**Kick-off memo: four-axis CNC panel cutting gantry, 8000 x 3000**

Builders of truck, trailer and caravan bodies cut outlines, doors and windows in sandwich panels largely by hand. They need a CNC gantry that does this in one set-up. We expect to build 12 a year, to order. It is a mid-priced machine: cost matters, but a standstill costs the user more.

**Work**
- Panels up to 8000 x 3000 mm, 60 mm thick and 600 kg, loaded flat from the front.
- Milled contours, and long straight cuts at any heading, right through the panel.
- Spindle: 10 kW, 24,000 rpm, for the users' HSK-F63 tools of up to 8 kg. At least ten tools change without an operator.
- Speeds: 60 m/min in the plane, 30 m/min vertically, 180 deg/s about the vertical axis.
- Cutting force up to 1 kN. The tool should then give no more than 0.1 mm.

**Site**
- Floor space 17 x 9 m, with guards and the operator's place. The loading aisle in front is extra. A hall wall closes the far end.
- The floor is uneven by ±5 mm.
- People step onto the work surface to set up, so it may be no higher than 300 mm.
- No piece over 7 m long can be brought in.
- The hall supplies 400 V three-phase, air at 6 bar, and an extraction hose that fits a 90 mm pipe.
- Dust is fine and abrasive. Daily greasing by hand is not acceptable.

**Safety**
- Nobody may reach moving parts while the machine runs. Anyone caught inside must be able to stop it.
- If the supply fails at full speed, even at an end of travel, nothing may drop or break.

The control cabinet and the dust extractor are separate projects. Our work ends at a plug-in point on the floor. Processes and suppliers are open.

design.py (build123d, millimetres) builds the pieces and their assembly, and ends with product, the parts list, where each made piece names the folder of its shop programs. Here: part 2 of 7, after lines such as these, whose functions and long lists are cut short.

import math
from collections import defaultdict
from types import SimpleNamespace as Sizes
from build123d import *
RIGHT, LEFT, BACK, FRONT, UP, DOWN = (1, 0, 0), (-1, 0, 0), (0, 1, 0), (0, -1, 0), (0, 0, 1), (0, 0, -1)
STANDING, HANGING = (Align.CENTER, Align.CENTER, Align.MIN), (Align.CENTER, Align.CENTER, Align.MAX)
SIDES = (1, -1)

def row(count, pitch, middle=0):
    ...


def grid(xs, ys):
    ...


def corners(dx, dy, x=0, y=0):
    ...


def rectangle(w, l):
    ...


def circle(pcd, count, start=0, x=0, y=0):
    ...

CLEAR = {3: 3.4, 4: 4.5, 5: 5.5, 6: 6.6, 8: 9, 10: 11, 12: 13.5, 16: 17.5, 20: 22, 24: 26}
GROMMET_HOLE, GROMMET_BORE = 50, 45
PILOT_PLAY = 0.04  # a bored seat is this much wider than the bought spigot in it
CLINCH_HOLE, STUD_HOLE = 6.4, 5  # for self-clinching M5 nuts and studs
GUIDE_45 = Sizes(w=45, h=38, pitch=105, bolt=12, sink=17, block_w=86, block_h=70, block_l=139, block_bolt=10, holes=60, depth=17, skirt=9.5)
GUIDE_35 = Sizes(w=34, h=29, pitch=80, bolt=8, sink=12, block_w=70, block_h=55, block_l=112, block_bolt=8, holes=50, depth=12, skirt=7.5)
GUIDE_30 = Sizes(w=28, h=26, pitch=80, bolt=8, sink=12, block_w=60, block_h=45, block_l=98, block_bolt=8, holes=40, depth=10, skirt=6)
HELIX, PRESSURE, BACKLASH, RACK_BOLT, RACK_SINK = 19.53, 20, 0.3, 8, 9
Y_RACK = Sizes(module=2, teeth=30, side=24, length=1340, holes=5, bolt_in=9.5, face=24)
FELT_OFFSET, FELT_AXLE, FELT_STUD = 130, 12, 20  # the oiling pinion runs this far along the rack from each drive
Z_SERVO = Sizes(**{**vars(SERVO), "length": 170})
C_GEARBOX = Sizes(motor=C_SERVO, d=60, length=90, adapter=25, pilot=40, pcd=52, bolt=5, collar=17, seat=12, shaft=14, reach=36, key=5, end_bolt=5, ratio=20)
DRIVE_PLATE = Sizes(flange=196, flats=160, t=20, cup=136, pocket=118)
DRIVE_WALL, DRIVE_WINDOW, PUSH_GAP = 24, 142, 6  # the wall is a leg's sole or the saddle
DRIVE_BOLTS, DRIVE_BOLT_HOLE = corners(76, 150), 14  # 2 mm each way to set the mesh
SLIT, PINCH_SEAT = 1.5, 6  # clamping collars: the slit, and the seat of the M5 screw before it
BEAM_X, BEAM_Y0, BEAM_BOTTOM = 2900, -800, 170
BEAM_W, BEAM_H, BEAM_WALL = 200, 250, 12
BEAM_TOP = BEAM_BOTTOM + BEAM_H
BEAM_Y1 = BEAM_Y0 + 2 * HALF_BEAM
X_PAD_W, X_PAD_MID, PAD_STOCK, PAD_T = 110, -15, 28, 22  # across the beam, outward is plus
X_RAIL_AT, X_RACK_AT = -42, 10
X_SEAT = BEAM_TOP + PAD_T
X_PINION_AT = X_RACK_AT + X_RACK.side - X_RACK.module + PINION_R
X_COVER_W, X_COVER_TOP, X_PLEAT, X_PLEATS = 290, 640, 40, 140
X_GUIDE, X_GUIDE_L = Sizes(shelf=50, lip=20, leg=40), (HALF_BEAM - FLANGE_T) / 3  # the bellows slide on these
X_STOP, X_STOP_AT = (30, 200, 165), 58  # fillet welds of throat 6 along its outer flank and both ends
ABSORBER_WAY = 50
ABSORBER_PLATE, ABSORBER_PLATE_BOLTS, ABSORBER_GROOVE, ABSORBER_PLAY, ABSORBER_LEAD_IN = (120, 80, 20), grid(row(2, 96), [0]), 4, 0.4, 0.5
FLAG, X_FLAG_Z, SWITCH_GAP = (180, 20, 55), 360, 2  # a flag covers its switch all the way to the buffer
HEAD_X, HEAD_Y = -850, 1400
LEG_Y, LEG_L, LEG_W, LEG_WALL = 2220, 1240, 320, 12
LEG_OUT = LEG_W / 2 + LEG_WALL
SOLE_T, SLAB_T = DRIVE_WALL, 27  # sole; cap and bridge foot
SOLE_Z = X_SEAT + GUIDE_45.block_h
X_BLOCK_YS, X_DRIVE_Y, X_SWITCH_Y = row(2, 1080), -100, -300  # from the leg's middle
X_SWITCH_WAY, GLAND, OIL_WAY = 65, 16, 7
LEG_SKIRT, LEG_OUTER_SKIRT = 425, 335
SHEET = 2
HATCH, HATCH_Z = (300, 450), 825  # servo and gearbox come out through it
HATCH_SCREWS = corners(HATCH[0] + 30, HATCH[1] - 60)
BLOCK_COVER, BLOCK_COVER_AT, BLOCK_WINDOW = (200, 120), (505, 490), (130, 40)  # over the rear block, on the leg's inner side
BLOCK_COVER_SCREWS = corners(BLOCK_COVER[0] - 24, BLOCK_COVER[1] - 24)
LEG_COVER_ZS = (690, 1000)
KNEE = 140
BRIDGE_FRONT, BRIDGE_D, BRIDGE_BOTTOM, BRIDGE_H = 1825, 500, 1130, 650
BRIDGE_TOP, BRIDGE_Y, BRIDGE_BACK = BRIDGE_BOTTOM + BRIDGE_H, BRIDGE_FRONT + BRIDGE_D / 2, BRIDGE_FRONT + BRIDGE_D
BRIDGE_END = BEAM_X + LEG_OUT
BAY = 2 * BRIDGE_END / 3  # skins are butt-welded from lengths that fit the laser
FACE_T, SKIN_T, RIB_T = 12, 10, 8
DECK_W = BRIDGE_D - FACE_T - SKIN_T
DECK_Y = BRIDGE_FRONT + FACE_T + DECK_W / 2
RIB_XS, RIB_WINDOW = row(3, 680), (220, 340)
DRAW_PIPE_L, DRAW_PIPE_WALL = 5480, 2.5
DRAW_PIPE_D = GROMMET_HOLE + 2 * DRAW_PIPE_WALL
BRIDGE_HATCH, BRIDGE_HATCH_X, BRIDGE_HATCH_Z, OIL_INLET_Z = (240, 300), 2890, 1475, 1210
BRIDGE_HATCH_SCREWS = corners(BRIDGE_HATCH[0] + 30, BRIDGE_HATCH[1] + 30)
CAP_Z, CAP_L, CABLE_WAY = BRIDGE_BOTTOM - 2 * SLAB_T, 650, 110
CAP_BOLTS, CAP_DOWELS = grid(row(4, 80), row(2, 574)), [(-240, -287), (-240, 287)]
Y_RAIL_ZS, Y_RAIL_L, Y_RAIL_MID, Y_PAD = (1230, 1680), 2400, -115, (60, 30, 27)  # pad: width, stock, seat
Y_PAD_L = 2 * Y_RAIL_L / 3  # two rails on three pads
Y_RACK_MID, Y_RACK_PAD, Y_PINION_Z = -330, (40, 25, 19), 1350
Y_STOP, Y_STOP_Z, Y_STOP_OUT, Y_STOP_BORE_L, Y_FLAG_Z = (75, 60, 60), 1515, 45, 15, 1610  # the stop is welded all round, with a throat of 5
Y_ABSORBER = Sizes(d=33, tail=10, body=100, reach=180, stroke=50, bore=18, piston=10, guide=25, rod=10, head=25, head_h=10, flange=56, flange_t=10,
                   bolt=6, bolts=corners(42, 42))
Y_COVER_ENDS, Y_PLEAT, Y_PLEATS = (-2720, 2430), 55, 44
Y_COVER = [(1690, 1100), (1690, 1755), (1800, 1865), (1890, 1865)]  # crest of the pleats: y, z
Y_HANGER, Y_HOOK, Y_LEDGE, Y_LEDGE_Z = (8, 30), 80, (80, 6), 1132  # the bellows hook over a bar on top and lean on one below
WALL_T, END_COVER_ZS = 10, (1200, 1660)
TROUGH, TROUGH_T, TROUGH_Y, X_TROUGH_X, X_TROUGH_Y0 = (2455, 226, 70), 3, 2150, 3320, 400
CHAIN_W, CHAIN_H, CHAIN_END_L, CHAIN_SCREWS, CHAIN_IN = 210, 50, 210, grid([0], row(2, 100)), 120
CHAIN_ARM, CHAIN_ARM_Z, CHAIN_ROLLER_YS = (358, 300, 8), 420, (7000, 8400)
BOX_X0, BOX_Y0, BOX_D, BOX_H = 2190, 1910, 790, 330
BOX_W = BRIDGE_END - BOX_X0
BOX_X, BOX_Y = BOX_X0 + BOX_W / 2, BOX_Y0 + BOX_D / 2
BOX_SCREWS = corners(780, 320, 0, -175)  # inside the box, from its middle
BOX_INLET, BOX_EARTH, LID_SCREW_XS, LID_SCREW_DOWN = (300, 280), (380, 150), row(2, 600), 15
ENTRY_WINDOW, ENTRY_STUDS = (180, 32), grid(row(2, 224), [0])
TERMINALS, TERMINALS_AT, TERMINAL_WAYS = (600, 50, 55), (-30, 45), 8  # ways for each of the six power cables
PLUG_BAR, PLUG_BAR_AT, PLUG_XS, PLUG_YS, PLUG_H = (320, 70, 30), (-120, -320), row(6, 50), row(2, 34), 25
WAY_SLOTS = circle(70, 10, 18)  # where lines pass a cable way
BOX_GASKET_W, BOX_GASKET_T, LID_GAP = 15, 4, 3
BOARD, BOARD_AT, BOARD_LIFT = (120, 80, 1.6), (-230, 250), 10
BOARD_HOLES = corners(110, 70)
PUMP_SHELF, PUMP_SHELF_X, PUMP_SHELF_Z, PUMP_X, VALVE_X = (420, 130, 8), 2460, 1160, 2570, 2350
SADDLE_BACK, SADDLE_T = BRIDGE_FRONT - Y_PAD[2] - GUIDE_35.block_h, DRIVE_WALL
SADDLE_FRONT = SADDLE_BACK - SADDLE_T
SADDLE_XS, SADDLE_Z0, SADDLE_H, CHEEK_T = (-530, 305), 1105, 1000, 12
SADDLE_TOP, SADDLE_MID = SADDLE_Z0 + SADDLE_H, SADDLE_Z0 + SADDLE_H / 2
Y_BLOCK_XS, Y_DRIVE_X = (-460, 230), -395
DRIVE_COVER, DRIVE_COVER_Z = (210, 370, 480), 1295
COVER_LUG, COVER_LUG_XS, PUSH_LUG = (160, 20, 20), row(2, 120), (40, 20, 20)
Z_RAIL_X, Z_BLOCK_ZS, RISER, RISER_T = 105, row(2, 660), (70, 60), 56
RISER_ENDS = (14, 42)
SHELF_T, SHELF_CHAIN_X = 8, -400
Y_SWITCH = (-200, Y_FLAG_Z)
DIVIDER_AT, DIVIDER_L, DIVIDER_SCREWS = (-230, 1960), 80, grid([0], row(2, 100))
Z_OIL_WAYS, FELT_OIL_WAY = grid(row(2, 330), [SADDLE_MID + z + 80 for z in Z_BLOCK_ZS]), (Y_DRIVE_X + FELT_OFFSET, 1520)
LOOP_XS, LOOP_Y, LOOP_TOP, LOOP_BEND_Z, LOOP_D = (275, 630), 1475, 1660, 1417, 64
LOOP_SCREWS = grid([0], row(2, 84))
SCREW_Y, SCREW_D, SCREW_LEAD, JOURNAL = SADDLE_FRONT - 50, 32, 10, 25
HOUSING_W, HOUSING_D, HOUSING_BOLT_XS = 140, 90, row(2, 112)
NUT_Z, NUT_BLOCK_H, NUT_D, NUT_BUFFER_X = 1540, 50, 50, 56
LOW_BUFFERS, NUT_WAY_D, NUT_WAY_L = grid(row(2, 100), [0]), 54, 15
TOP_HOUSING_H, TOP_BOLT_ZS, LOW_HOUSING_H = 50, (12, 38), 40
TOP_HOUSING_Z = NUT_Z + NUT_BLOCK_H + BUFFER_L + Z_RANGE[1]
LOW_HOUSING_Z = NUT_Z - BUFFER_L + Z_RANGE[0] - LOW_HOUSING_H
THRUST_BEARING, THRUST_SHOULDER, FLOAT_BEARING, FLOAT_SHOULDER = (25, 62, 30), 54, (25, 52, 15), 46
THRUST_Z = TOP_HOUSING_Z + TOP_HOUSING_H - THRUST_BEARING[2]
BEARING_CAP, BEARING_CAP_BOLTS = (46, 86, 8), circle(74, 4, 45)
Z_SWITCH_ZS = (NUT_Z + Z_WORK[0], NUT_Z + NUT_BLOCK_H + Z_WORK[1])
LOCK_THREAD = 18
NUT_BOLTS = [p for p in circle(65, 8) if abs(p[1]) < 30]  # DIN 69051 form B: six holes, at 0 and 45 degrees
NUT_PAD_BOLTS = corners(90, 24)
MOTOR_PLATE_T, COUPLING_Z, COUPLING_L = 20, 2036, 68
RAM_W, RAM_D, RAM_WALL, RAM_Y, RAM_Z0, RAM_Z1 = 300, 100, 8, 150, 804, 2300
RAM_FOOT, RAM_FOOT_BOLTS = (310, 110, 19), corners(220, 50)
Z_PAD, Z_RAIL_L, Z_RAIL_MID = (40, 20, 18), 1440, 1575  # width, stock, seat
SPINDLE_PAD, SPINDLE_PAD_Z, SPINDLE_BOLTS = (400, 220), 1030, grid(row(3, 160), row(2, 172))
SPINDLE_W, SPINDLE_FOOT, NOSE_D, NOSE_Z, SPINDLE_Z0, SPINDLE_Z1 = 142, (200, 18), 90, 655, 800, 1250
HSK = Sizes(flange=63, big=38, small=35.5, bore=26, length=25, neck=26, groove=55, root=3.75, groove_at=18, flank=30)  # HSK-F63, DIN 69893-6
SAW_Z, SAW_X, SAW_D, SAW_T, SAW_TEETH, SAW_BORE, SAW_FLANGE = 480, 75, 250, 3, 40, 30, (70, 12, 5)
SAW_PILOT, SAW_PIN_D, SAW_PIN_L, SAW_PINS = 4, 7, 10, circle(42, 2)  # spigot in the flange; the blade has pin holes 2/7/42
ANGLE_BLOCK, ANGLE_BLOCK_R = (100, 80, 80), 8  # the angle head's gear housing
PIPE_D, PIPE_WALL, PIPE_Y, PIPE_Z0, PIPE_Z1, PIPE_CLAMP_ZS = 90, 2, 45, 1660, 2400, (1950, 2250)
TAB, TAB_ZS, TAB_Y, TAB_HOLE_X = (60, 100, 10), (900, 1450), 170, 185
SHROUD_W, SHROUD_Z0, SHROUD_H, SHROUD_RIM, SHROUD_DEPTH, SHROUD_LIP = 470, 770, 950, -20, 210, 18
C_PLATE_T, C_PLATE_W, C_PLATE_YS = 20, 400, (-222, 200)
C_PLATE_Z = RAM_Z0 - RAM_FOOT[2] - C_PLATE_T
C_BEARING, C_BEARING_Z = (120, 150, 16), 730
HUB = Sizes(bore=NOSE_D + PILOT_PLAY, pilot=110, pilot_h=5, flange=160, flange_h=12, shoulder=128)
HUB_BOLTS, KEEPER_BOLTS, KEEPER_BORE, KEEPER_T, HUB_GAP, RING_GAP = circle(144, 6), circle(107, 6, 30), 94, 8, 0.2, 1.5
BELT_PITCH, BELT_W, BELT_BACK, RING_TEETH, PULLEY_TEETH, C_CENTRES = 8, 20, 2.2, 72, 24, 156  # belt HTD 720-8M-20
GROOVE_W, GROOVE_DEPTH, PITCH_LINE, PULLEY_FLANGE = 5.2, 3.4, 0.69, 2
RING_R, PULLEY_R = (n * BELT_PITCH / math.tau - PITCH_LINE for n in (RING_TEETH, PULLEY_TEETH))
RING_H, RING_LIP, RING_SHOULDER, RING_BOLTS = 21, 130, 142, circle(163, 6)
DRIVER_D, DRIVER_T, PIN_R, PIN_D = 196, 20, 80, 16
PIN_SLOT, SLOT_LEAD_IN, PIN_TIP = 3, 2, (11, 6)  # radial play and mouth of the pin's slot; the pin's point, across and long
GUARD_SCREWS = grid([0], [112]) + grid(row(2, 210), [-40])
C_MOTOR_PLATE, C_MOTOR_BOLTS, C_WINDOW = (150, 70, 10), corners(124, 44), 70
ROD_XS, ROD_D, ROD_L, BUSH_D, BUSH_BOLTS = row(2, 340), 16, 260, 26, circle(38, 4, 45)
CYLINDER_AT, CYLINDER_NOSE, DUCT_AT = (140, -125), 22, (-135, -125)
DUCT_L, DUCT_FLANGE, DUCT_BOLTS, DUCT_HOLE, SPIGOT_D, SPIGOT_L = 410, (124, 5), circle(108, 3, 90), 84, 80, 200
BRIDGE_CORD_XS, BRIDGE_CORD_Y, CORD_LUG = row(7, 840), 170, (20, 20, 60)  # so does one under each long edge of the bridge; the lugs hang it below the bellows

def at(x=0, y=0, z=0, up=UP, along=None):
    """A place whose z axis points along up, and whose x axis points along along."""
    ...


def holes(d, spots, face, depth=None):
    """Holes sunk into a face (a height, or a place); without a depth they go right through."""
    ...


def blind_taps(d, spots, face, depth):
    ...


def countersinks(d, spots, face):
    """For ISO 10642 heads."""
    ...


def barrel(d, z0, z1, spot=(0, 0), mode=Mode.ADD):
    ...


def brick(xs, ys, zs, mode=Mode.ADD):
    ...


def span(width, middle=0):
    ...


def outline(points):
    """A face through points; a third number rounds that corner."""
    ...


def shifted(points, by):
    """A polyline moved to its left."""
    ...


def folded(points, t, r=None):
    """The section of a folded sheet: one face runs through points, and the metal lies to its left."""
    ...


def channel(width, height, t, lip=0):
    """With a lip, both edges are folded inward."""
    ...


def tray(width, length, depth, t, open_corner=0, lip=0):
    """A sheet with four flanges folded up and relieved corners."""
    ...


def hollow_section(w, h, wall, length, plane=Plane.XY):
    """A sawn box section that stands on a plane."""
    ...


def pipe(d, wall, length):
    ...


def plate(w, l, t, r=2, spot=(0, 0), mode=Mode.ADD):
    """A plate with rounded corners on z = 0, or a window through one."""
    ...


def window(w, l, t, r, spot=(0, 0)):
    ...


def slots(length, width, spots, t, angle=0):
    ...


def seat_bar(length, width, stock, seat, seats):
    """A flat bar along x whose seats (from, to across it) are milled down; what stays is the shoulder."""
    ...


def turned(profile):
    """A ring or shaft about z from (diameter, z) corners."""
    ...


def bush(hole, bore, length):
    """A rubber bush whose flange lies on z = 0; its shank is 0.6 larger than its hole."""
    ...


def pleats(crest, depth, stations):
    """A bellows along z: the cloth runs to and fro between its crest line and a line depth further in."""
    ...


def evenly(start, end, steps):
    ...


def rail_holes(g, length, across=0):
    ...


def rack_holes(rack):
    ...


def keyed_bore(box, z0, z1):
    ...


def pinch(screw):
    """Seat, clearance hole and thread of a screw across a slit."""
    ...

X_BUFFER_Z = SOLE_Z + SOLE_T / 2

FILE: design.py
def make_x_bellows_guide():
    """Its leg lies on the beam's flank at y = 0; the bellows stands on its shelf, inside its lip."""
    g = X_GUIDE
    with BuildPart() as part:
        extrude(Plane.YZ * folded([(SHEET, -g.leg), (SHEET, 0), (g.shelf, 0), (g.shelf, g.lip)], SHEET), X_GUIDE_L / 2, both=True)
    return part.part


def make_x_bellows(length):
    x, height = X_COVER_W / 2, X_COVER_TOP - BEAM_TOP
    crest = [(x, 0), (x, height), (-x, height), (-x, 0)]
    frame = outline(crest + shifted(crest, X_PLEAT)[::-1])
    with BuildPart() as part:
        pleats(crest, X_PLEAT, evenly(3, length - 3, 2 * X_PLEATS))
        extrude([frame, Pos(0, 0, length - 3) * frame], 3, dir=UP)
    return part.part


X_BELLOWS_FRONT = LEG_Y - LEG_L / 2 - SHEET - BEAM_Y0
X_BELLOWS_REAR = BEAM_Y1 - LEG_Y - LEG_L / 2 - SHEET
TROUGH_STUDS = [(TROUGH[0] / 2 - CHAIN_IN, y) for _, y in CHAIN_SCREWS]
TROUGH_EARTH = (TROUGH[0] / 2 - 40, 98)


def make_trough():
    length, width, height = TROUGH
    with BuildPart() as part:
        extrude(Plane.YZ * channel(width, height, TROUGH_T), length / 2, both=True)
        holes(STUD_HOLE, [*TROUGH_STUDS, TROUGH_EARTH], TROUGH_T)
        holes(CLEAR[8], grid(row(3, 1000), [0]), TROUGH_T)  # floor screws, or plug welds on the bridge
    return part.part


def make_chain_end():
    """The end bracket of a cable chain with the three links that always lie straight; they run toward -x."""
    link = CHAIN_END_L / 3
    with BuildPart() as part:
        brick((-20, 20), span(CHAIN_W), (0, 5))
        for y in row(2, CHAIN_W - 10):
            brick((-CHAIN_END_L, 20), span(10, y), (0, CHAIN_H))
        for x in row(3, link, -CHAIN_END_L / 2 - 10):
            for zs in ((0, 5), (CHAIN_H - 5, CHAIN_H)):
                brick(span(24, x), span(CHAIN_W), zs)
            holes(22, [(0, 0)], at(x + link / 2, 0, CHAIN_H / 2, FRONT))
        holes(CLEAR[5], CHAIN_SCREWS, 5)
    return part.part


def make_chain_roller():
    """Carries the long chain's upper run; the leg's arm passes over it."""
    axle = CHAIN_ARM_Z - 38
    with BuildPart() as part:
        plate(100, 180, 8, 8)
        brick(span(40), span(40), (8, axle - 40))
        brick(span(CHAIN_W + 20), span(30), (axle - 48, axle - 40))
        for x in row(2, CHAIN_W + 14):
            brick(span(6, x), span(30), (axle - 40, axle + 12))
        with Locations(at(z=axle, up=RIGHT)):
            Cylinder(30, CHAIN_W + 8)
        holes(CLEAR[10], grid([0], row(2, 130)), 8)  # anchors
    return part.part


def make_connector_box():
    """Heavy-duty connectors in which the machine's cables end; the cabinet's leads plug in here."""
    with BuildPart() as part:
        plate(200, 400, 200, 10)
        for y in row(3, 120):
            brick(span(60), span(100, y), (200, 230))
    return part.part


# ---- Legs ----
X_BLOCK_BOLTS = [p for y in X_BLOCK_YS for p in corners(GUIDE_45.holes, GUIDE_45.holes, X_RAIL_AT, y)]
WEB_YS = [BRIDGE_Y - LEG_Y + y for y in row(2, BRIDGE_D - LEG_WALL)]
WEB_H = CAP_Z - SOLE_Z - SOLE_T


def make_leg_sole():
    drive = Pos(X_PINION_AT, X_DRIVE_Y, SOLE_T)
    with BuildPart() as part:
        Box(LEG_W, LEG_L, SOLE_T, align=STANDING)
        holes(DRIVE_WINDOW, [(0, 0)], drive)
        holes(10, [*DRIVE_BOLTS, (0, FELT_OFFSET)], drive)
        holes(CLEAR[GUIDE_45.block_bolt], X_BLOCK_BOLTS, SOLE_T)
        holes(OIL_WAY, grid([X_RAIL_AT], X_BLOCK_YS), SOLE_T)
    return part.part


def make_left_leg_sole():
    with BuildPart() as part:
        add(make_leg_sole())
        mirror(about=Plane.YZ, mode=Mode.REPLACE)
    return part.part


def leg_side(skirt):
    """x runs along the leg, and y = 0 is the sole's underside."""
    x, top = LEG_L / 2, CAP_Z - SOLE_Z
    extrude(outline([(-x, skirt - SOLE_Z), (x, skirt - SOLE_Z), (x, top, 6), (-x, top, 6)]), LEG_WALL)
    for end in SIDES:
        for z in LEG_COVER_ZS:
            blind_taps(6, [(0, 0)], at(end * x, z - SOLE_Z, LEG_WALL / 2, (end, 0, 0)), 14)


def make_leg_inner_side():
    with BuildPart() as part:
        leg_side(LEG_SKIRT)
        y, z = BLOCK_COVER_AT
        window(*BLOCK_WINDOW, LEG_WALL, 10, (y, z - SOLE_Z))
        holes(6, BLOCK_COVER_SCREWS, Pos(y, z - SOLE_Z, LEG_WALL))
    return part.part


def make_leg_outer_side():
    hatch = Pos(X_DRIVE_Y, HATCH_Z - SOLE_Z, LEG_WALL)
    with BuildPart() as part:
        leg_side(LEG_OUTER_SKIRT)
        window(*HATCH, LEG_WALL, 30, (X_DRIVE_Y, HATCH_Z - SOLE_Z))
        holes(6, HATCH_SCREWS, hatch)
        holes(8, [(X_DRIVE_Y, SOLE_T + DRIVE_PLATE.t / 2)], LEG_WALL)  # push screw that sets the mesh
        holes(12, [(X_SWITCH_Y, X_FLAG_Z - SOLE_Z)], LEG_WALL)  # M12 x 1, limit switch
        holes(GLAND, [(X_SWITCH_Y, X_SWITCH_WAY)], LEG_WALL)  # M16 x 1.5, the gland for its lead
    return part.part


def make_leg_web():
    with BuildPart() as part:
        Box(LEG_W, WEB_H, LEG_WALL, align=STANDING)
        window(140, 260, LEG_WALL, 60)
    return part.part


def make_leg_knee():
    with BuildPart() as part:
        extrude(outline([(0, 0), (0, -KNEE + 20), (15, -KNEE + 20), (KNEE - 10, -15), (KNEE - 10, 0)]), LEG_WALL)
    return part.part


def seat_plate(bolt_hole):
    """The cap of a leg, or the bridge's foot on it."""
    plate(2 * LEG_OUT + KNEE, CAP_L, SLAB_T, 5, (-KNEE / 2, 0))
    holes(CABLE_WAY, [(0, 0)], SLAB_T)
    holes(bolt_hole, CAP_BOLTS, SLAB_T)
    holes(16, CAP_DOWELS, SLAB_T)


def make_leg_cap():
    with BuildPart() as part:
        seat_plate(20)
    return part.part


def make_bridge_foot():
    with BuildPart() as part:
        seat_plate(CLEAR[20])
    return part.part


def make_leg_cover(lid):
    """An end of the leg and its lid; y = 0 is the lower edge, and the lid folds up."""
    height = CAP_Z + SHEET - LEG_SKIRT
    with BuildPart() as part:
        extrude(Plane.YZ * folded([(0, 0), (height, 0), (height, lid)], SHEET), LEG_OUT, both=True)
        brick(span(170), (0, X_SEAT + GUIDE_45.h + 5 - LEG_SKIRT), (0, SHEET), Mode.SUBTRACT)
        brick(span(BEAM_W + 2 * X_GUIDE.shelf + 8), (0, BEAM_TOP + X_GUIDE.lip + 2 - LEG_SKIRT), (0, SHEET), Mode.SUBTRACT)
        holes(CLEAR[6], grid(row(2, LEG_W + LEG_WALL), [z - LEG_SKIRT for z in LEG_COVER_ZS]), SHEET)
        holes(ABSORBER_WAY, grid(row(2, 2 * X_STOP_AT), [X_BUFFER_Z - LEG_SKIRT]), SHEET)  # inside the bellows, for the absorber's head on either leg
    return part.part


def make_leg_front_cover():
    return make_leg_cover(BRIDGE_Y - CAP_L / 2 - (LEG_Y - LEG_L / 2))


def make_leg_rear_cover():
    return make_leg_cover(LEG_Y + LEG_L / 2 - (BRIDGE_Y + CAP_L / 2))


def make_leg_hatch():
    with BuildPart() as part:
        plate(HATCH[0] + 56, HATCH[1] + 20, SHEET, 10)
        holes(CLEAR[6], HATCH_SCREWS, SHEET)
        slots(180, 6, grid([0], row(9, 24)), SHEET)  # air for the servo
    return part.part


def make_block_cover():
    with BuildPart() as part:
        plate(*BLOCK_COVER, SHEET, 6)
        holes(CLEAR[6], BLOCK_COVER_SCREWS, SHEET)
    return part.part


def make_chain_arm():
    w, l, t = CHAIN_ARM
    with BuildPart() as part:
        plate(w, l, t, 5, (w / 2, 0))
        holes(5, [(X_TROUGH_X - BRIDGE_END + y, l / 2 - 30) for _, y in CHAIN_SCREWS], t)
    return part.part


# ---- Bridge ----
def make_bridge_face():
    with BuildPart() as part:
        Box(BAY, BRIDGE_H, FACE_T, align=STANDING)
    return part.part


def make_bridge_back():
    with BuildPart() as part:
        Box(BAY, BRIDGE_H, SKIN_T, align=STANDING)
    return part.part


def make_bridge_end_back():
    x, middle = BRIDGE_HATCH_X - BAY, BRIDGE_BOTTOM + BRIDGE_H / 2
    with BuildPart() as part:
        add(make_bridge_back())
        window(*BRIDGE_HATCH, SKIN_T, 40, (x, BRIDGE_HATCH_Z - middle))
        holes(6, BRIDGE_HATCH_SCREWS, Pos(x, BRIDGE_HATCH_Z - middle, SKIN_T))
        holes(GROMMET_HOLE, [(x, OIL_INLET_Z - middle)], SKIN_T)  # oil lines on the right, a vent on the left
    return part.part


def make_bridge_hatch():
    with BuildPart() as part:
        plate(BRIDGE_HATCH[0] + 56, BRIDGE_HATCH[1] + 56, SHEET, 10)
        holes(CLEAR[6], BRIDGE_HATCH_SCREWS, SHEET)
    return part.part


def make_draw_pipe():
    with BuildPart() as part:
        pipe(DRAW_PIPE_D, DRAW_PIPE_WALL, DRAW_PIPE_L)
    return part.part


def make_bridge_deck():
    with BuildPart() as part:
        Box(BAY, DECK_W, SKIN_T, align=STANDING)
    return part.part


def make_bridge_end_deck():
    with BuildPart() as part:
        Box(BAY, DECK_W, SKIN_T, align=STANDING)
        holes(CABLE_WAY, [(BEAM_X - BAY, 0)], SKIN_T)
    return part.part


def make_bridge_box_deck():
    with BuildPart() as part:
        add(make_bridge_end_deck())
        holes(8, BOX_SCREWS, Pos(BOX_X - BAY, BOX_Y - DECK_Y, SKIN_T))
    return part.part


def make_bridge_end():
    with BuildPart() as part:
        Box(DECK_W, BRIDGE_H - 2 * SKIN_T, RIB_T, align=STANDING)
    return part.part


def make_bridge_rib():
    with BuildPart() as part:
        add(make_bridge_end())
        chamfer(part.edges().filter_by(Axis.Z), 20)  # clears the long seams
        window(*RIB_WINDOW, RIB_T, 70)
        holes(DRAW_PIPE_D, [(0, -RIB_WINDOW[1] / 2)], RIB_T)  # the draw pipe's saddle
    return part.part


Y_PAD_SEATS = [(-Y_PAD[0] / 2, GUIDE_35.w / 2)]


def make_y_rail_pad():
    with BuildPart() as part:
        seat_bar(Y_PAD_L, *Y_PAD, Y_PAD_SEATS)
        holes(GUIDE_35.bolt, rail_holes(GUIDE_35, Y_PAD_L), Y_PAD[2])
    return part.part


Y_RACK_SHOULDER = Y_RACK_PAD[0] / 2 - Y_RACK.side
Y_RACK_SEATS = [(Y_RACK_SHOULDER, Y_RACK_PAD[0] / 2)]


def make_y_rack_pad():
    with BuildPart() as part:
        seat_bar(Y_RACK.length, *Y_RACK_PAD, Y_RACK_SEATS)
        holes(RACK_BOLT, grid(rack_holes(Y_RACK), [Y_RACK_SHOULDER + Y_RACK.bolt_in]), Y_RACK_PAD[2])
    return part.part


def make_y_stop():
    """The absorber's flange bears on its top, with the tail in the bore; its end toward -x stands on the bridge."""
    length, w, t = Y_STOP
    with BuildPart() as part:
        brick((-Y_STOP_OUT, length - Y_STOP_OUT), span(w), (0, t))
        holes(Y_ABSORBER.d + ABSORBER_PLAY, [(0, 0)], t, Y_STOP_BORE_L)
        blind_taps(Y_ABSORBER.bolt, Y_ABSORBER.bolts, t, 14)
    return part.part


def from_bridge(points):
    """Points (y, z) of the machine, counted from the bridge's lower front edge."""
    return [(y - BRIDGE_FRONT, z - BRIDGE_BOTTOM, *r) for y, z, *r in points]


def make_bellows_wall():
    (y0, z0), knee, crown, (y1, z1) = Y_COVER
    step = y0 + Y_PLEAT
    shape = [(y0, z0), (*knee, 10), (*crown, 10), (y1, z1), (y1, BRIDGE_TOP), (BRIDGE_FRONT, BRIDGE_TOP),
             (BRIDGE_FRONT, BRIDGE_BOTTOM + 10), (step, BRIDGE_BOTTOM + 10, 5), (step, z0)]
    with BuildPart() as part:
        extrude(outline(from_bridge(shape)), WALL_T)
        for z in END_COVER_ZS:
            blind_taps(5, [(0, 0)], at(y0 - BRIDGE_FRONT, z - BRIDGE_BOTTOM, WALL_T / 2, LEFT), 12)
    return part.part

def make_end_cover(length):
    """Covers the bridge's front beyond a bellows. Its face lies on z = 0, and y = 0 is its lower edge."""
    y0, z0 = Y_COVER[0]
    inside = [(z - z0, y - y0 + SHEET) for y, z in Y_COVER]
    with BuildPart() as part:
        extrude(Plane.YZ * folded(shifted(inside, -SHEET), SHEET), length / 2, both=True)
        holes(CLEAR[5], grid(row(2, length - WALL_T), [z - z0 for z in END_COVER_ZS]), SHEET, SHEET)
    return part.part


def make_left_end_cover():
    return make_end_cover(BRIDGE_END + Y_COVER_ENDS[0])


def make_right_end_cover():
    return make_end_cover(BRIDGE_END - Y_COVER_ENDS[1])


def bellows_bar(w, h):
    Box(Y_COVER_ENDS[1] - Y_COVER_ENDS[0], w, h, align=STANDING)


def make_y_bellows_hanger():
    with BuildPart() as part:
        bellows_bar(*Y_HANGER)
    return part.part


def make_y_bellows_ledge():
    with BuildPart() as part:
        bellows_bar(*Y_LEDGE)
    return part.part


def make_y_bellows(length, slack_pleats=0):
    y, z = Y_COVER[-1]
    crest = from_bridge([*Y_COVER, (y, z - Y_HOOK)])[::-1]
    frame = outline(crest + shifted(crest, Y_PLEAT)[::-1])
    wide = 3 + 85 * slack_pleats
    stations = (evenly(3, wide, 2 * slack_pleats)[:-1] if slack_pleats else []) + evenly(wide, length - 3, 2 * (Y_PLEATS - slack_pleats))
    with BuildPart() as part:
        pleats(crest, Y_PLEAT - 1, stations)
        extrude([frame, Pos(0, 0, length - 3) * frame], 3, dir=UP)
    return part.part


SADDLE_ENDS = (HEAD_X + SADDLE_XS[0] - CHEEK_T, HEAD_X + SADDLE_XS[1] + CHEEK_T)
TERMINAL_STUDS, PLUG_BAR_STUDS, UNIT_SCREWS = (grid(row(2, pitch), [0]) for pitch in (TERMINALS[0] + 20, PLUG_BAR[0] + 20, 130))
BOX_UNITS = {"Terminal rail": (TERMINALS_AT, TERMINAL_STUDS), "Plug bar": (PLUG_BAR_AT, PLUG_BAR_STUDS), "X cable entry": (BOX_INLET, ENTRY_STUDS)}
BOX_OUTLET = at(SHEET - BOX_W / 2, TROUGH_Y - BOX_Y, TROUGH_T + CHAIN_H / 2, RIGHT)


def make_bridge_box():
    """The terminal box on the bridge's right end."""
    with BuildPart() as part:
        extrude(Plane.XZ * channel(BOX_W, BOX_H, SHEET), BOX_D / 2 - SHEET, both=True)
        holes(CLEAR[8], BOX_SCREWS, SHEET)
        holes(CABLE_WAY, [(BEAM_X - BOX_X, DECK_Y - BOX_Y)], SHEET)
        window(*ENTRY_WINDOW, SHEET, 10, BOX_INLET)
        extrude(BOX_OUTLET * outline([(*p, 10) for p in rectangle(*ENTRY_WINDOW)]), SHEET, dir=LEFT, mode=Mode.SUBTRACT)
        holes(STUD_HOLE, ENTRY_STUDS, BOX_OUTLET, SHEET)
        holes(STUD_HOLE, [BOX_EARTH], SHEET)
        holes(4.2, BOARD_HOLES, Pos(*BOARD_AT, SHEET))  # clinch standoffs
        for spot, studs in BOX_UNITS.values():
            holes(STUD_HOLE, studs, Pos(*spot, SHEET))
    return part.part


def make_bridge_box_end():
    with BuildPart() as part:
        plate(BOX_W, BOX_H, SHEET, 2 * SHEET, (0, BOX_H / 2))
        holes(CLINCH_HOLE, grid(LID_SCREW_XS, [BOX_H - LID_SCREW_DOWN]), SHEET)
    return part.part


def make_bridge_box_lid():
    with BuildPart() as part:
        tray(BOX_W + 2 * SHEET + 6, BOX_D + 2 * SHEET, 32, SHEET)
        holes(CLEAR[5], grid(LID_SCREW_XS, [0]), at(0, 0, LID_SCREW_DOWN + SHEET + LID_GAP, FRONT))
    return part.part


def make_box_gasket():
    w, l = BOX_W + 2, BOX_D - 1
    with BuildPart() as part:
        plate(w, l, BOX_GASKET_T)
        window(w - 2 * BOX_GASKET_W, l - 2 * BOX_GASKET_W, BOX_GASKET_T, 5)
    return part.part


def make_way_grommet():
    """Shuts the cable way in the box's floor; its membrane grips the legs' six leads and that of the bridge's pull cords."""
    with BuildPart() as part:
        bush(CABLE_WAY, CABLE_WAY - 10, SHEET + SKIN_T)
        barrel(CABLE_WAY - 8, -3, 0)
        for leads in LEG_LEADS.values():
            for d, slot in leads.values():
                holes(d, [WAY_SLOTS[slot]], 0)
        holes(CORD_LEAD, [WAY_SLOTS[CORD_SLOT]], 0)
    return part.part


def make_terminal_rail():
    """For each power cable: three phases, earth, two ways for a brake, a screen clamp and a spare."""
    (length, width, height), ways = TERMINALS, TERMINAL_WAYS * len(POWER_LINES)
    with BuildPart() as part:
        brick(span(length + 40), span(35), (0, 6))  # top-hat rail, EN 60715
        with Locations(*[(x, 0, 6) for x in row(ways, length / ways)]):
            Box(length / ways - 1, width, height - 6, align=STANDING)
        holes(CLEAR[5], TERMINAL_STUDS, 6)
    return part.part


def make_plug_bar():
    """A pair of keyed, screened sockets for each encoder cable and for the spindle's control cable."""
    length, width, height = PLUG_BAR
    with BuildPart() as part:
        plate(length + 40, width, 6, 5)
        brick(span(length), span(width), (6, height))
        for spot in grid(PLUG_XS, PLUG_YS):
            barrel(21, height, height + PLUG_H, spot)
        holes(CLEAR[5], PLUG_BAR_STUDS, 6)
    return part.part


def make_io_board():
    with BuildPart() as part:
        Box(*BOARD, align=STANDING)
        holes(3.2, BOARD_HOLES, BOARD[2])
    return part.part


def make_standoff():
    with BuildPart() as part:
        pipe(4.2, 0.6, BOARD_LIFT)
    return part.part


def make_cord_lug():
    """Hangs under the bridge and takes a pull cord's eye, or a screw of its switch."""
    with BuildPart() as part:
        Box(*CORD_LUG, align=STANDING)
        blind_taps(5, [(0, 0)], CORD_LUG[2], 12)
    return part.part


def make_pump_shelf():
    with BuildPart() as part:
        plate(*PUMP_SHELF, 5)
        for x in (PUMP_X, VALVE_X):
            holes(5, UNIT_SCREWS, Pos(x - PUMP_SHELF_X, 0, PUMP_SHELF[2]))
    return part.part


def make_lube_pump():
    with BuildPart() as part:
        plate(150, 100, 6, 5)
        brick(span(100), span(100), (6, 90))
        barrel(96, 90, 240)
        holes(CLEAR[5], UNIT_SCREWS, 6)
    return part.part


def make_hood_valve():
    with BuildPart() as part:
        plate(150, 40, 6, 5)
        brick(span(105), span(30), (6, 46))
        holes(CLEAR[5], UNIT_SCREWS, 6)
    return part.part


def make_cable_entry(lines, places):
    """A split frame whose grommets grip each line that comes from a chain."""
    with BuildPart() as part:
        plate(250, 46, 6, 8)
        brick(span(200), span(40), (6, 18))
        for name, (d, _) in lines.items():
            holes(d, [(places[name], 0)], 18)
        holes(CLEAR[5], ENTRY_STUDS, 6)
    return part.part


def make_oil_divider():
    with BuildPart() as part:
        plate(30, DIVIDER_L + 36, 6, 4)
        brick(span(30), span(DIVIDER_L), (6, 30))
        holes(CLEAR[5], DIVIDER_SCREWS, 6)
    return part.part


# ---- Saddle ----
Y_BLOCK_BOLTS = [p for x, z in grid(Y_BLOCK_XS, Y_RAIL_ZS) for p in corners(GUIDE_35.holes, GUIDE_35.holes, x, z)]
Z_BLOCK_BOLTS = [p for x, z in grid(row(2, 2 * Z_RAIL_X), Z_BLOCK_ZS) for p in corners(GUIDE_30.holes, GUIDE_30.holes, x, SADDLE_MID + z)]
TOP_HOUSING_BOLTS = grid(HOUSING_BOLT_XS, [TOP_HOUSING_Z + z for z in TOP_BOLT_ZS])
LOW_HOUSING_BOLTS = grid(HOUSING_BOLT_XS, [LOW_HOUSING_Z + LOW_HOUSING_H / 2])


def make_saddle_plate():
    face = Pos(0, -SADDLE_Z0, SADDLE_T)
    with BuildPart() as part:
        brick(SADDLE_XS, (0, SADDLE_H), (0, SADDLE_T))
        holes(DRIVE_WINDOW, [(Y_DRIVE_X, Y_PINION_Z)], face)
        holes(CLEAR[8], Y_BLOCK_BOLTS + Z_BLOCK_BOLTS, face)
        holes(10, [(Y_DRIVE_X + y, Y_PINION_Z + x) for x, y in [*DRIVE_BOLTS, (0, FELT_OFFSET)]], face)
        holes(10, TOP_HOUSING_BOLTS + LOW_HOUSING_BOLTS, face)
        holes(12, [Y_SWITCH, *grid([0], Z_SWITCH_ZS)], face)  # M12 x 1
        holes(5, DIVIDER_SCREWS, face * Pos(*DIVIDER_AT))
        holes(OIL_WAY, [*Z_OIL_WAYS, FELT_OIL_WAY], face)
    return part.part


def make_saddle_cheek():
    """Stiffens the saddle, takes a bellows' end and meets the absorber."""
    front, edge, tongue, back, over = Y_COVER[0][0] - 5, SADDLE_BACK + 22, BRIDGE_FRONT - 15, Y_COVER[-1][0] + 10, BRIDGE_TOP + Y_HANGER[1] + 5
    (low, high), heel, ledge = span(90, Y_STOP_Z), SADDLE_BACK - 2, Y_LEDGE_Z + Y_LEDGE[1] + 7
    shape = [(front, Y_COVER[0][1]), (heel, Y_COVER[0][1]), (heel, ledge, 5), (edge, ledge),
             (edge, low, 5), (tongue, low), (tongue, high), (edge, high, 5), (edge, over, 5),
             (back, over), (back, SADDLE_TOP), (SADDLE_FRONT, SADDLE_TOP), (front, BRIDGE_TOP)]
    with BuildPart() as part:
        extrude(outline(from_bridge(shape)), CHEEK_T)
    return part.part


def make_saddle_shelf():
    """Carries the moving end of the bridge's chain and the top of the head's loop; y = 0 is the saddle's back."""
    left, back, arm = SADDLE_XS[0] - CHEEK_T, Y_COVER[-1][0] + 10 - SADDLE_BACK, TROUGH_Y + CHAIN_W / 2 + 15 - SADDLE_BACK
    (x0, x1), tip = span(130, LOOP_XS[1]), LOOP_Y - 65 - SADDLE_BACK
    shape = [(left, 2), (x0, 2, 20), (x0, tip, 10), (x1, tip, 10), (x1, back, 10), (SHELF_CHAIN_X + 60, back, 20), (SHELF_CHAIN_X + 60, arm, 10), (left, arm, 10)]
    loop = Pos(LOOP_XS[1], LOOP_Y - SADDLE_BACK, SHELF_T)
    with BuildPart() as part:
        extrude(outline(shape), SHELF_T)
        holes(5, CHAIN_SCREWS, Pos(SHELF_CHAIN_X, TROUGH_Y - SADDLE_BACK, SHELF_T))
        holes(LOOP_D - 8, [(0, 0)], loop)
        holes(5, LOOP_SCREWS, loop)
    return part.part


RISER_SEATS = [(-RISER[0] / 2, GUIDE_30.block_w - RISER[0] / 2)]
RISER_OFF = (RISER[0] - GUIDE_30.block_w) / 2


def make_z_riser():
    with BuildPart() as part:
        seat_bar(SADDLE_H, *RISER, RISER_T, RISER_SEATS)
        holes(CLEAR[8], [p for z in Z_BLOCK_ZS for p in corners(GUIDE_30.holes, GUIDE_30.holes, z, -RISER_OFF)], RISER_T)
        for end in SIDES:
            for z in RISER_ENDS:
                blind_taps(8, [(0, 0)], at(end * SADDLE_H / 2, 0, z, (end, 0, 0)), 20)
    return part.part


def make_push_lug():
    with BuildPart() as part:
        Box(*PUSH_LUG, align=STANDING)
        holes(8, [(0, 0)], PUSH_LUG[2])
    return part.part


def make_cover_lug():
    with BuildPart() as part:
        Box(*COVER_LUG, align=STANDING)
        holes(6, grid(COVER_LUG_XS, [0]), COVER_LUG[2])
    return part.part


def make_drive_cover_half():
    """Two of these, welded at the corners, make the sleeve round the saddle's servo."""
    w, h, l = DRIVE_COVER
    with BuildPart() as part:
        extrude(Plane.XZ * folded([(SHEET - w / 2, 0), (w / 2, 0), (w / 2, h - SHEET)], SHEET), l / 2, both=True)
        holes(CLEAR[6], grid(COVER_LUG_XS, [l / 2 - COVER_LUG[1] / 2]), SHEET)
        window(100, 40, SHEET, 15, (0, 42 - l / 2))  # cables above, air below
    return part.part


def make_drive_cover_front():
    with BuildPart() as part:
        plate(*DRIVE_COVER[:2], SHEET)
    return part.part


def screw_housing(height):
    """A block round the ball screw; its face toward +y bears on the saddle."""
    back = SADDLE_FRONT - SCREW_Y
    brick(span(HOUSING_W), (back - HOUSING_D, back), (0, height))


def make_top_housing():
    with BuildPart() as part:
        screw_housing(TOP_HOUSING_H)
        holes(THRUST_BEARING[1], [(0, 0)], TOP_HOUSING_H, THRUST_BEARING[2])
        holes(THRUST_SHOULDER, [(0, 0)], TOP_HOUSING_H)
        blind_taps(5, BEARING_CAP_BOLTS, TOP_HOUSING_H, 12)
        holes(CLEAR[10], grid(HOUSING_BOLT_XS, TOP_BOLT_ZS), at(up=FRONT))
    return part.part


def make_low_housing():
    """It is fitted with its seat downward."""
    with BuildPart() as part:
        screw_housing(LOW_HOUSING_H)
        holes(FLOAT_BEARING[1], [(0, 0)], LOW_HOUSING_H, FLOAT_BEARING[2])
        holes(FLOAT_SHOULDER, [(0, 0)], LOW_HOUSING_H)
        holes(NUT_WAY_D, [(0, 0)], at(up=DOWN), NUT_WAY_L)
        blind_taps(5, BEARING_CAP_BOLTS, LOW_HOUSING_H, 12)
        holes(CLEAR[10], grid(HOUSING_BOLT_XS, [LOW_HOUSING_H / 2]), at(up=FRONT))
    return part.part


def make_bearing_cap():
    bore, d, t = BEARING_CAP
    with BuildPart() as part:
        turned([(bore, 0), (d, 0), (d, t - 0.5), (d - 1, t), (bore, t)])
        holes(CLEAR[5], BEARING_CAP_BOLTS, t)
    return part.part


RAM_BACK = HEAD_Y + RAM_Y + RAM_D / 2
NUT_FACE = RAM_BACK + Z_PAD[2] - SCREW_Y


def make_nut_block():
    with BuildPart() as part:
        brick(span(HOUSING_W), (NUT_FACE, NUT_FACE + HOUSING_D), (0, NUT_BLOCK_H))
        holes(NUT_D + PILOT_PLAY, [(0, 0)], NUT_BLOCK_H)
        blind_taps(8, NUT_BOLTS + [(NUT_BUFFER_X, 0)], NUT_BLOCK_H, 18)
        blind_taps(8, LOW_BUFFERS, at(up=DOWN), 18)
        blind_taps(10, NUT_PAD_BOLTS, at(0, NUT_FACE, NUT_BLOCK_H / 2, FRONT), 18)
    return part.part


Z_MOTOR_BOLTS = grid(row(2, 2 * (Z_RAIL_X + RISER_OFF)), [SADDLE_FRONT - SCREW_Y - z for z in RISER_ENDS])


def make_z_motor_plate():
    x, nose, back, step = Z_RAIL_X + RISER_OFF + RISER[0] / 2, Z_SERVO.side / 2, SADDLE_BACK - SCREW_Y, SADDLE_FRONT - RISER[1] - SCREW_Y
    half = [(x, back, 5), (x, step, 5), (nose + 5, step, 10), (nose + 5, -nose, 5)]
    with BuildPart() as part:
        extrude(outline(half + [(-p[0], *p[1:]) for p in half[::-1]]), MOTOR_PLATE_T)
        holes(Z_SERVO.pilot + 0.1, [(0, 0)], MOTOR_PLATE_T)
        holes(Z_SERVO.bolt, circle(Z_SERVO.pcd, 4, 45), MOTOR_PLATE_T)
        holes(CLEAR[8], Z_MOTOR_BOLTS, MOTOR_PLATE_T)
    return part.part


LOCK_NUT_Z = THRUST_Z + THRUST_BEARING[2]


def make_ball_screw():
    """z = 0 is the floating bearing's underside."""
    z = lambda height: height - LOW_HOUSING_Z
    with BuildPart() as part:
        turned([(0, -LOCK_THREAD), (JOURNAL, -LOCK_THREAD), (JOURNAL, FLOAT_BEARING[2]), (SCREW_D, FLOAT_BEARING[2]), (SCREW_D, z(THRUST_Z)), (JOURNAL, z(THRUST_Z)),
                (JOURNAL, z(LOCK_NUT_Z + LOCK_THREAD)), (20, z(LOCK_NUT_Z + LOCK_THREAD)), (20, z(COUPLING_Z + 29)), (0, z(COUPLING_Z + 29))])
    return part.part


def make_ball_nut():
    with BuildPart() as part:
        barrel(80, 0, 12)
        Box(80, 62, 12, align=STANDING, mode=Mode.INTERSECT)
        barrel(NUT_D, -78, 0)
        holes(SCREW_D + 0.08, [(0, 0)], 0)
        holes(CLEAR[8], NUT_BOLTS, 12, 12)
    return part.part


def make_lock_nut():
    with BuildPart() as part:
        turned([(JOURNAL, 0), (35, 0), (40, 3), (40, 15), (JOURNAL, 15)])
        with PolarLocations(20, 4):
            Box(4, 5, 15, align=STANDING, mode=Mode.SUBTRACT)
    return part.part


COUPLING_SCREWS = [at(19, -PINCH_SEAT, z, FRONT) for z in (10, COUPLING_L - 10)]


def make_coupling():
    """A metal bellows between two slit clamping hubs."""
    waves = [(50 if i % 2 else 42, z) for i, z in enumerate(evenly(24, COUPLING_L - 24, 8))]
    with BuildPart() as part:
        turned([(20, 0), (56, 0), (56, 24), *waves, (56, COUPLING_L - 24), (56, COUPLING_L), (Z_SERVO.shaft, COUPLING_L), (Z_SERVO.shaft, 34), (20, 34)])
        for zs in ((0, 20), (COUPLING_L - 20, COUPLING_L)):
            brick((0, 28), span(SLIT), zs, Mode.SUBTRACT)
        for screw in COUPLING_SCREWS:
            pinch(screw)
    return part.part


def make_loop_fitting():
    """The flanged end of the flexible conduit; the flange lies on z = 0."""
    with BuildPart() as part:
        plate(76, 104, 5, 10)
        barrel(LOOP_D + 6, 5, 50)
        holes(LOOP_D - 8, [(0, 0)], 5)
        holes(CLEAR[5], LOOP_SCREWS, 5, 5)
    return part.part


def make_loop_elbow():
    """The conduit's other end, which leaves toward -x."""
    out = LOOP_XS[0] - SHROUD_W / 2
    with BuildPart() as part:
        plate(76, 104, 5, 10)
        brick((-60, 36), span(LOOP_D + 6), (5, out + 36))
        fillet(part.edges().filter_by(Axis.Y).group_by(Axis.Z)[-1].sort_by(Axis.X)[-1], 34)
        brick((-60, 28), span(LOOP_D - 8), (10, out + 28), Mode.SUBTRACT)
        holes(LOOP_D - 8, [(0, 0)], 10, 10)
        holes(CLEAR[5], LOOP_SCREWS, 5, 5)
    return part.part


# ---- Ram ----
NUT_MID = NUT_Z + NUT_BLOCK_H / 2


def make_ram_tube():
    with BuildPart() as part:
        hollow_section(RAM_W, RAM_D, RAM_WALL, RAM_Z1 - RAM_Z0)
        holes(CLEAR[10], NUT_PAD_BOLTS, at(0, RAM_D / 2, NUT_MID - RAM_Z0, BACK), RAM_WALL)
        holes(22, NUT_PAD_BOLTS, at(0, -RAM_D / 2, NUT_MID - RAM_Z0, FRONT), RAM_WALL)  # lets those screws and their key in
        holes(8, grid([0], PIPE_CLAMP_ZS), at(0, -RAM_D / 2, -RAM_Z0, FRONT), RAM_WALL)
    return part.part


def make_ram_foot():
    with BuildPart() as part:
        plate(*RAM_FOOT, 15)
        holes(10, RAM_FOOT_BOLTS, RAM_FOOT[2])
    return part.part


def make_ram_lid():
    with BuildPart() as part:
        plate(RAM_W - 4, RAM_D - 4, 6, 14)
    return part.part


Z_PAD_SEATS = [(-Z_PAD[0] / 2, GUIDE_30.w / 2)]


def make_z_rail_pad():
    with BuildPart() as part:
        seat_bar(Z_RAIL_L, *Z_PAD, Z_PAD_SEATS)
        holes(GUIDE_30.bolt, rail_holes(GUIDE_30, Z_RAIL_L), Z_PAD[2])
    return part.part


NUT_PAD_SEATS = [span(NUT_BLOCK_H)]


def make_nut_pad():
    with BuildPart() as part:
        seat_bar(HOUSING_W, NUT_BLOCK_H, *Z_PAD[1:], NUT_PAD_SEATS)
        holes(CLEAR[10], NUT_PAD_BOLTS, Z_PAD[2])
    return part.part


SPINDLE_SEATS = [(-SPINDLE_PAD[1] / 2, SPINDLE_FOOT[0] / 2)]


def make_spindle_pad():
    with BuildPart() as part:
        seat_bar(*SPINDLE_PAD, PAD_STOCK, PAD_T, SPINDLE_SEATS)
        holes(10, SPINDLE_BOLTS, PAD_T)
    return part.part


def make_shroud_tab():
    with BuildPart() as part:
        Box(*TAB, align=STANDING)
        holes(6, grid([TAB_HOLE_X - RAM_W / 2 - TAB[0] / 2], row(2, 60)), TAB[2])
    return part.part


SPINDLE_SEAT = RAM_Y - RAM_D / 2 - PAD_T


def make_spindle_case():
    """z = 0 is the gauge plane of the tool socket."""
    z0, z1, foot = SPINDLE_Z0 - NOSE_Z, SPINDLE_Z1 - NOSE_Z, SPINDLE_SEAT - SPINDLE_FOOT[1]
    with BuildPart() as part:
        brick(span(SPINDLE_W), span(SPINDLE_W), (z0, z1))
        chamfer(part.edges().filter_by(Axis.Z), 12)
        brick(span(SPINDLE_FOOT[0]), (foot, SPINDLE_SEAT), span(SPINDLE_PAD[0] - 20, SPINDLE_PAD_Z - NOSE_Z))
        turned([(0, 5), (NOSE_D - 2, 5), (NOSE_D, 6), (NOSE_D, z0), (0, z0)])  # the ground nose centres the C axis
        barrel(130, z1, z1 + 90)  # release cylinder and fan
        brick(span(90), (-SPINDLE_W / 2 - 40, 0), (z1 - 120, z1 - 20))  # terminal box
        barrel(82, z0 + 30, z1 - 60, mode=Mode.SUBTRACT)
        barrel(HSK.flange + 0.08, 0, z1, mode=Mode.SUBTRACT)
        holes(CLEAR[10], [(x, z) for z, x in SPINDLE_BOLTS], at(0, foot, SPINDLE_PAD_Z - NOSE_Z, FRONT), SPINDLE_FOOT[1])
    return part.part


def make_spindle_shaft():
    z0, z1 = SPINDLE_Z0 - NOSE_Z + 30.05, SPINDLE_Z1 - NOSE_Z - 60.05
    with BuildPart() as part:
        turned([(HSK.big, 0), (HSK.flange, 0), (HSK.flange, z0), (80, z0), (80, z1), (HSK.flange, z1), (HSK.flange, z1 + 50), (0, z1 + 50),
                (0, HSK.length + 1), (HSK.small, HSK.length + 1), (HSK.small, HSK.length)])
        holes(12, [(0, 0)], at(z=HSK.length + 1, up=DOWN), 20)
    return part.part


def make_tool_gripper():
    """Four sprung segments that the drawbar spreads inside the tool's hollow taper."""
    with BuildPart() as part:
        barrel(HSK.bore, 3, HSK.length + 1)
        barrel(12, HSK.length + 1, HSK.length + 16)
        barrel(HSK.bore - 8, 3, HSK.length - 4, mode=Mode.SUBTRACT)
        for xs, ys in ((span(SLIT), span(HSK.bore)), (span(HSK.bore), span(SLIT))):
            brick(xs, ys, (3, HSK.length - 4), Mode.SUBTRACT)
    return part.part


def hsk_shank():
    """Taper and V-grooved flange of a tool, from the top down."""
    root = span(HSK.root, -HSK.groove_at)
    mouth = span(HSK.root + (HSK.flange - HSK.groove) * math.tan(math.radians(HSK.flank)), -HSK.groove_at)
    return [(0, 0), (HSK.bore, 0), (HSK.bore, HSK.length), (HSK.small, HSK.length), (HSK.big, 0), (HSK.flange, 0),
            (HSK.flange, mouth[1]), (HSK.groove, root[1]), (HSK.groove, root[0]), (HSK.flange, mouth[0]), (HSK.flange, -HSK.neck)]


SAW_DROP = NOSE_Z - SAW_Z


def make_angle_head_shank():
    with BuildPart() as part:
        turned(hsk_shank() + [(30, -HSK.neck), (30, -90), (44, -90), (44, -120), (30, -120), (30, 22 - SAW_DROP), (0, 22 - SAW_DROP)])
    return part.part


def make_angle_head_case():
    (length, width, height), (tip_d, tip_l), pin_top = ANGLE_BLOCK, PIN_TIP, C_BEARING_Z - 4 - NOSE_Z
    with BuildPart() as part:
        brick(span(length), span(width), span(height, -SAW_DROP))
        fillet(part.edges().filter_by(Axis.Z), ANGLE_BLOCK_R)
        barrel(70, 30 - SAW_DROP, -65)
        barrel(90, -65, -30)
        brick(span(30), (0, PIN_R + 12), (-55, -30))  # torque arm
        barrel(PIN_D - 0.03, -30, pin_top - tip_l, (0, PIN_R))
        with Locations((0, PIN_R, pin_top - tip_l)):
            Cone((PIN_D - 0.03) / 2, tip_d / 2, tip_l, align=STANDING)
        barrel(30.08, 21 - SAW_DROP, 0, mode=Mode.SUBTRACT)
        barrel(46, -120.05, -89.95, mode=Mode.SUBTRACT)
        holes(SAW_BORE + 0.08, [(0, 0)], at(length / 2, 0, -SAW_DROP, RIGHT), length - 5)
        holes(44, [(0, 0)], at(20.05, 0, -SAW_DROP, RIGHT), 40.1)
    return part.part


ARBOR_END = SAW_X + SAW_T + SAW_PILOT


def make_angle_head_arbor():
    """Along z, from the spindle's axis outward. Two pins drive blade and flange, so that neither a jam nor braking can turn the screw."""
    with BuildPart() as part:
        turned([(0, -44), (SAW_BORE, -44), (SAW_BORE, -20), (42, -20), (42, 20), (SAW_BORE, 20), (SAW_BORE, 58), (70, 62), (70, SAW_X),
                (SAW_BORE, SAW_X), (SAW_BORE, ARBOR_END - 0.5), (SAW_BORE - 1, ARBOR_END), (0, ARBOR_END)])
        for spot in SAW_PINS:
            barrel(SAW_PIN_D - 0.05, SAW_X, SAW_X + SAW_PIN_L, spot)
        holes(8, [(0, 0)], ARBOR_END, 23)
    return part.part


def make_saw_blade():
    r = SAW_D / 2
    tooth = ((r, 0), (r - 3, 0.55), (r - 11, 0.7), (r - 11, 1.03))  # tip, relief and gullet
    turns = [(radius, math.tau * (i + share) / SAW_TEETH) for i in range(SAW_TEETH) for radius, share in tooth]
    with BuildPart() as part:
        extrude(outline([(radius * math.cos(a), radius * math.sin(a)) for radius, a in turns]), SAW_T)
        Hole(SAW_BORE / 2)
        holes(SAW_PIN_D, SAW_PINS, SAW_T)
    return part.part


def make_saw_flange():
    d, t, cone = SAW_FLANGE
    with BuildPart() as part:
        turned([(0, 0), (d, 0), (d, t - cone), (d - 2 * cone, t), (0, t)])
        holes(SAW_BORE + PILOT_PLAY, [(0, 0)], at(up=DOWN), SAW_PILOT + 1)
        holes(SAW_PIN_D + 0.2, SAW_PINS, t)
        countersinks(8, [(0, 0)], at(z=t))
    return part.part


def make_dust_pipe():
    with BuildPart() as part:
        pipe(PIPE_D, PIPE_WALL, PIPE_Z1 - PIPE_Z0)
    return part.part


def wall_stud(out, d):
    brick(span(16), (0, out), (-8, 8))
    with Locations(at(0, out, 0, BACK)):
        Cylinder(d / 2, 8, align=STANDING)


def make_pipe_clip(d, out, stud):
    """A slit band about z on a stud toward +y; the wall is out from its middle."""
    with BuildPart() as part:
        barrel(d + 10, -10, 10)
        brick(span(d + 36), span(8), (-10, 10))
        wall_stud(out, stud)
        holes(d, [(0, 0)], 0)
        brick((0, d + 18), span(SLIT), (-10, 10), Mode.SUBTRACT)
    return part.part

# ---- C axis ----
def make_c_plate():
    x, (y0, y1), t = C_PLATE_W / 2, C_PLATE_YS, C_PLATE_T
    with BuildPart() as part:
        extrude(outline([(-x, y0, 40), (x, y0, 40), (x, y1, 10), (-x, y1, 10)]), t)
        holes(HUB.pilot + 0.1, [(0, 0)], t)
        holes(CLEAR[6], HUB_BOLTS, t)
        holes(CLEAR[10], RAM_FOOT_BOLTS, Pos(0, RAM_Y, t))
        window(C_WINDOW, C_WINDOW, t, 8, (0, -C_CENTRES))
        holes(6, C_MOTOR_BOLTS, Pos(0, -C_CENTRES, t))
        for rod in ROD_XS:
            holes(BUSH_D + PILOT_PLAY, [(rod, 0)], t)
            holes(4, BUSH_BOLTS, Pos(rod, 0, t))
        holes(CYLINDER_NOSE, [CYLINDER_AT], t)  # M22 x 1.5, ISO 6432
        holes(DUCT_HOLE, [DUCT_AT], t)
        holes(5, DUCT_BOLTS, Pos(*DUCT_AT, t))
        holes(5, GUARD_SCREWS, t)
    return part.part


HUB_H = C_PLATE_Z - C_BEARING_Z


def make_c_hub():
    """Its bore sits on the spindle's nose, and the C plate is screwed down where that puts it. z = 0 is the bearing's underside."""
    seat, _, width = C_BEARING
    flange, top = HUB_H - HUB.flange_h, HUB_H + HUB.pilot_h
    with BuildPart() as part:
        turned([(HUB.bore, HUB_GAP), (seat - 1, HUB_GAP), (seat, HUB_GAP + 0.5), (seat, width), (HUB.shoulder, width), (HUB.shoulder, flange), (HUB.flange, flange), (HUB.flange, HUB_H),
                (HUB.pilot, HUB_H), (HUB.pilot, top - 0.5), (HUB.pilot - 1, top), (HUB.bore + 1, top), (HUB.bore, top - 0.5)])
        holes(6, HUB_BOLTS, HUB_H)
        blind_taps(5, KEEPER_BOLTS, at(z=HUB_GAP, up=DOWN), 12)
    return part.part


def make_c_keeper():
    with BuildPart() as part:
        turned([(KEEPER_BORE, 0), (HUB.shoulder, 0), (HUB.shoulder, KEEPER_T - 0.5), (HUB.shoulder - 1, KEEPER_T), (KEEPER_BORE, KEEPER_T)])
        holes(CLEAR[5], KEEPER_BOLTS, KEEPER_T)
    return part.part


def belt_grooves(radius, count, z0, z1):
    """Round grooves for an 8M belt, cut straight in"""
    with BuildSketch(Plane.XY.offset(z0)) as grooves:
        with PolarLocations(radius - GROOVE_DEPTH + GROOVE_W / 2 + 2, count):
            SlotCenterToCenter(4, GROOVE_W)
    extrude(grooves.sketch, z1 - z0, mode=Mode.SUBTRACT)


def make_c_ring():
    """The toothed ring; its lip and the hub's shoulder make a labyrinth."""
    _, seat, width = C_BEARING
    with BuildPart() as part:
        turned([(seat + 1, 0), (2 * RING_R, 0), (2 * RING_R, RING_H), (RING_LIP, RING_H), (RING_LIP, width + RING_GAP), (RING_SHOULDER, width + RING_GAP),
                (RING_SHOULDER, width), (seat, width), (seat, 0.5)])
        belt_grooves(RING_R, RING_TEETH, 0, RING_H)
        holes(5, RING_BOLTS, RING_H)
    return part.part


def make_c_driver():
    """Clamps the bearing's outer ring, guides the belt and takes the pin of an angle head in a radial slot."""
    with BuildPart() as part:
        turned([(RING_LIP, 0), (DRIVER_D - 4, 0), (DRIVER_D, 2), (DRIVER_D, DRIVER_T), (RING_SHOULDER, DRIVER_T), (RING_SHOULDER, DRIVER_T - RING_GAP), (RING_LIP, DRIVER_T - RING_GAP)])
        holes(CLEAR[5], RING_BOLTS, DRIVER_T)
        slots(PIN_SLOT, PIN_D, [(0, PIN_R)], DRIVER_T, 90)
        mouth = part.faces().sort_by(Axis.Z)[0].inner_wires().sort_by_distance((0, PIN_R, 0))[0]
        chamfer(mouth.edges(), SLOT_LEAD_IN)
    return part.part


def make_c_pulley():
    with BuildPart() as part:
        barrel(2 * PULLEY_R, 0, RING_H)
        belt_grooves(PULLEY_R, PULLEY_TEETH, 0, RING_H)
        for z in (-PULLEY_FLANGE, RING_H):
            barrel(2 * PULLEY_R + 8, z, z + PULLEY_FLANGE)
        keyed_bore(C_GEARBOX, -PULLEY_FLANGE, RING_H + PULLEY_FLANGE)
    return part.part


def belt_line(grow):
    """The face inside a taut line that runs grow outside both pulleys."""
    big, small = RING_R + grow, PULLEY_R + grow
    sin = (big - small) / C_CENTRES
    cos = math.sqrt(1 - sin * sin)
    a, b = (big * cos, -big * sin), (small * cos, -C_CENTRES - small * sin)
    with BuildSketch() as sketch:
        with BuildLine():
            ThreePointArc(a, (0, big), (-a[0], a[1]))
            Line((-a[0], a[1]), (-b[0], b[1]))
            ThreePointArc((-b[0], b[1]), (0, -C_CENTRES - small), b)
            Line(b, a)
        make_face()
    return sketch.sketch


def make_c_belt():
    with BuildPart() as part:
        extrude(belt_line(BELT_BACK), BELT_W, dir=UP)
        extrude(belt_line(0.02), BELT_W, dir=UP, mode=Mode.SUBTRACT)
    return part.part
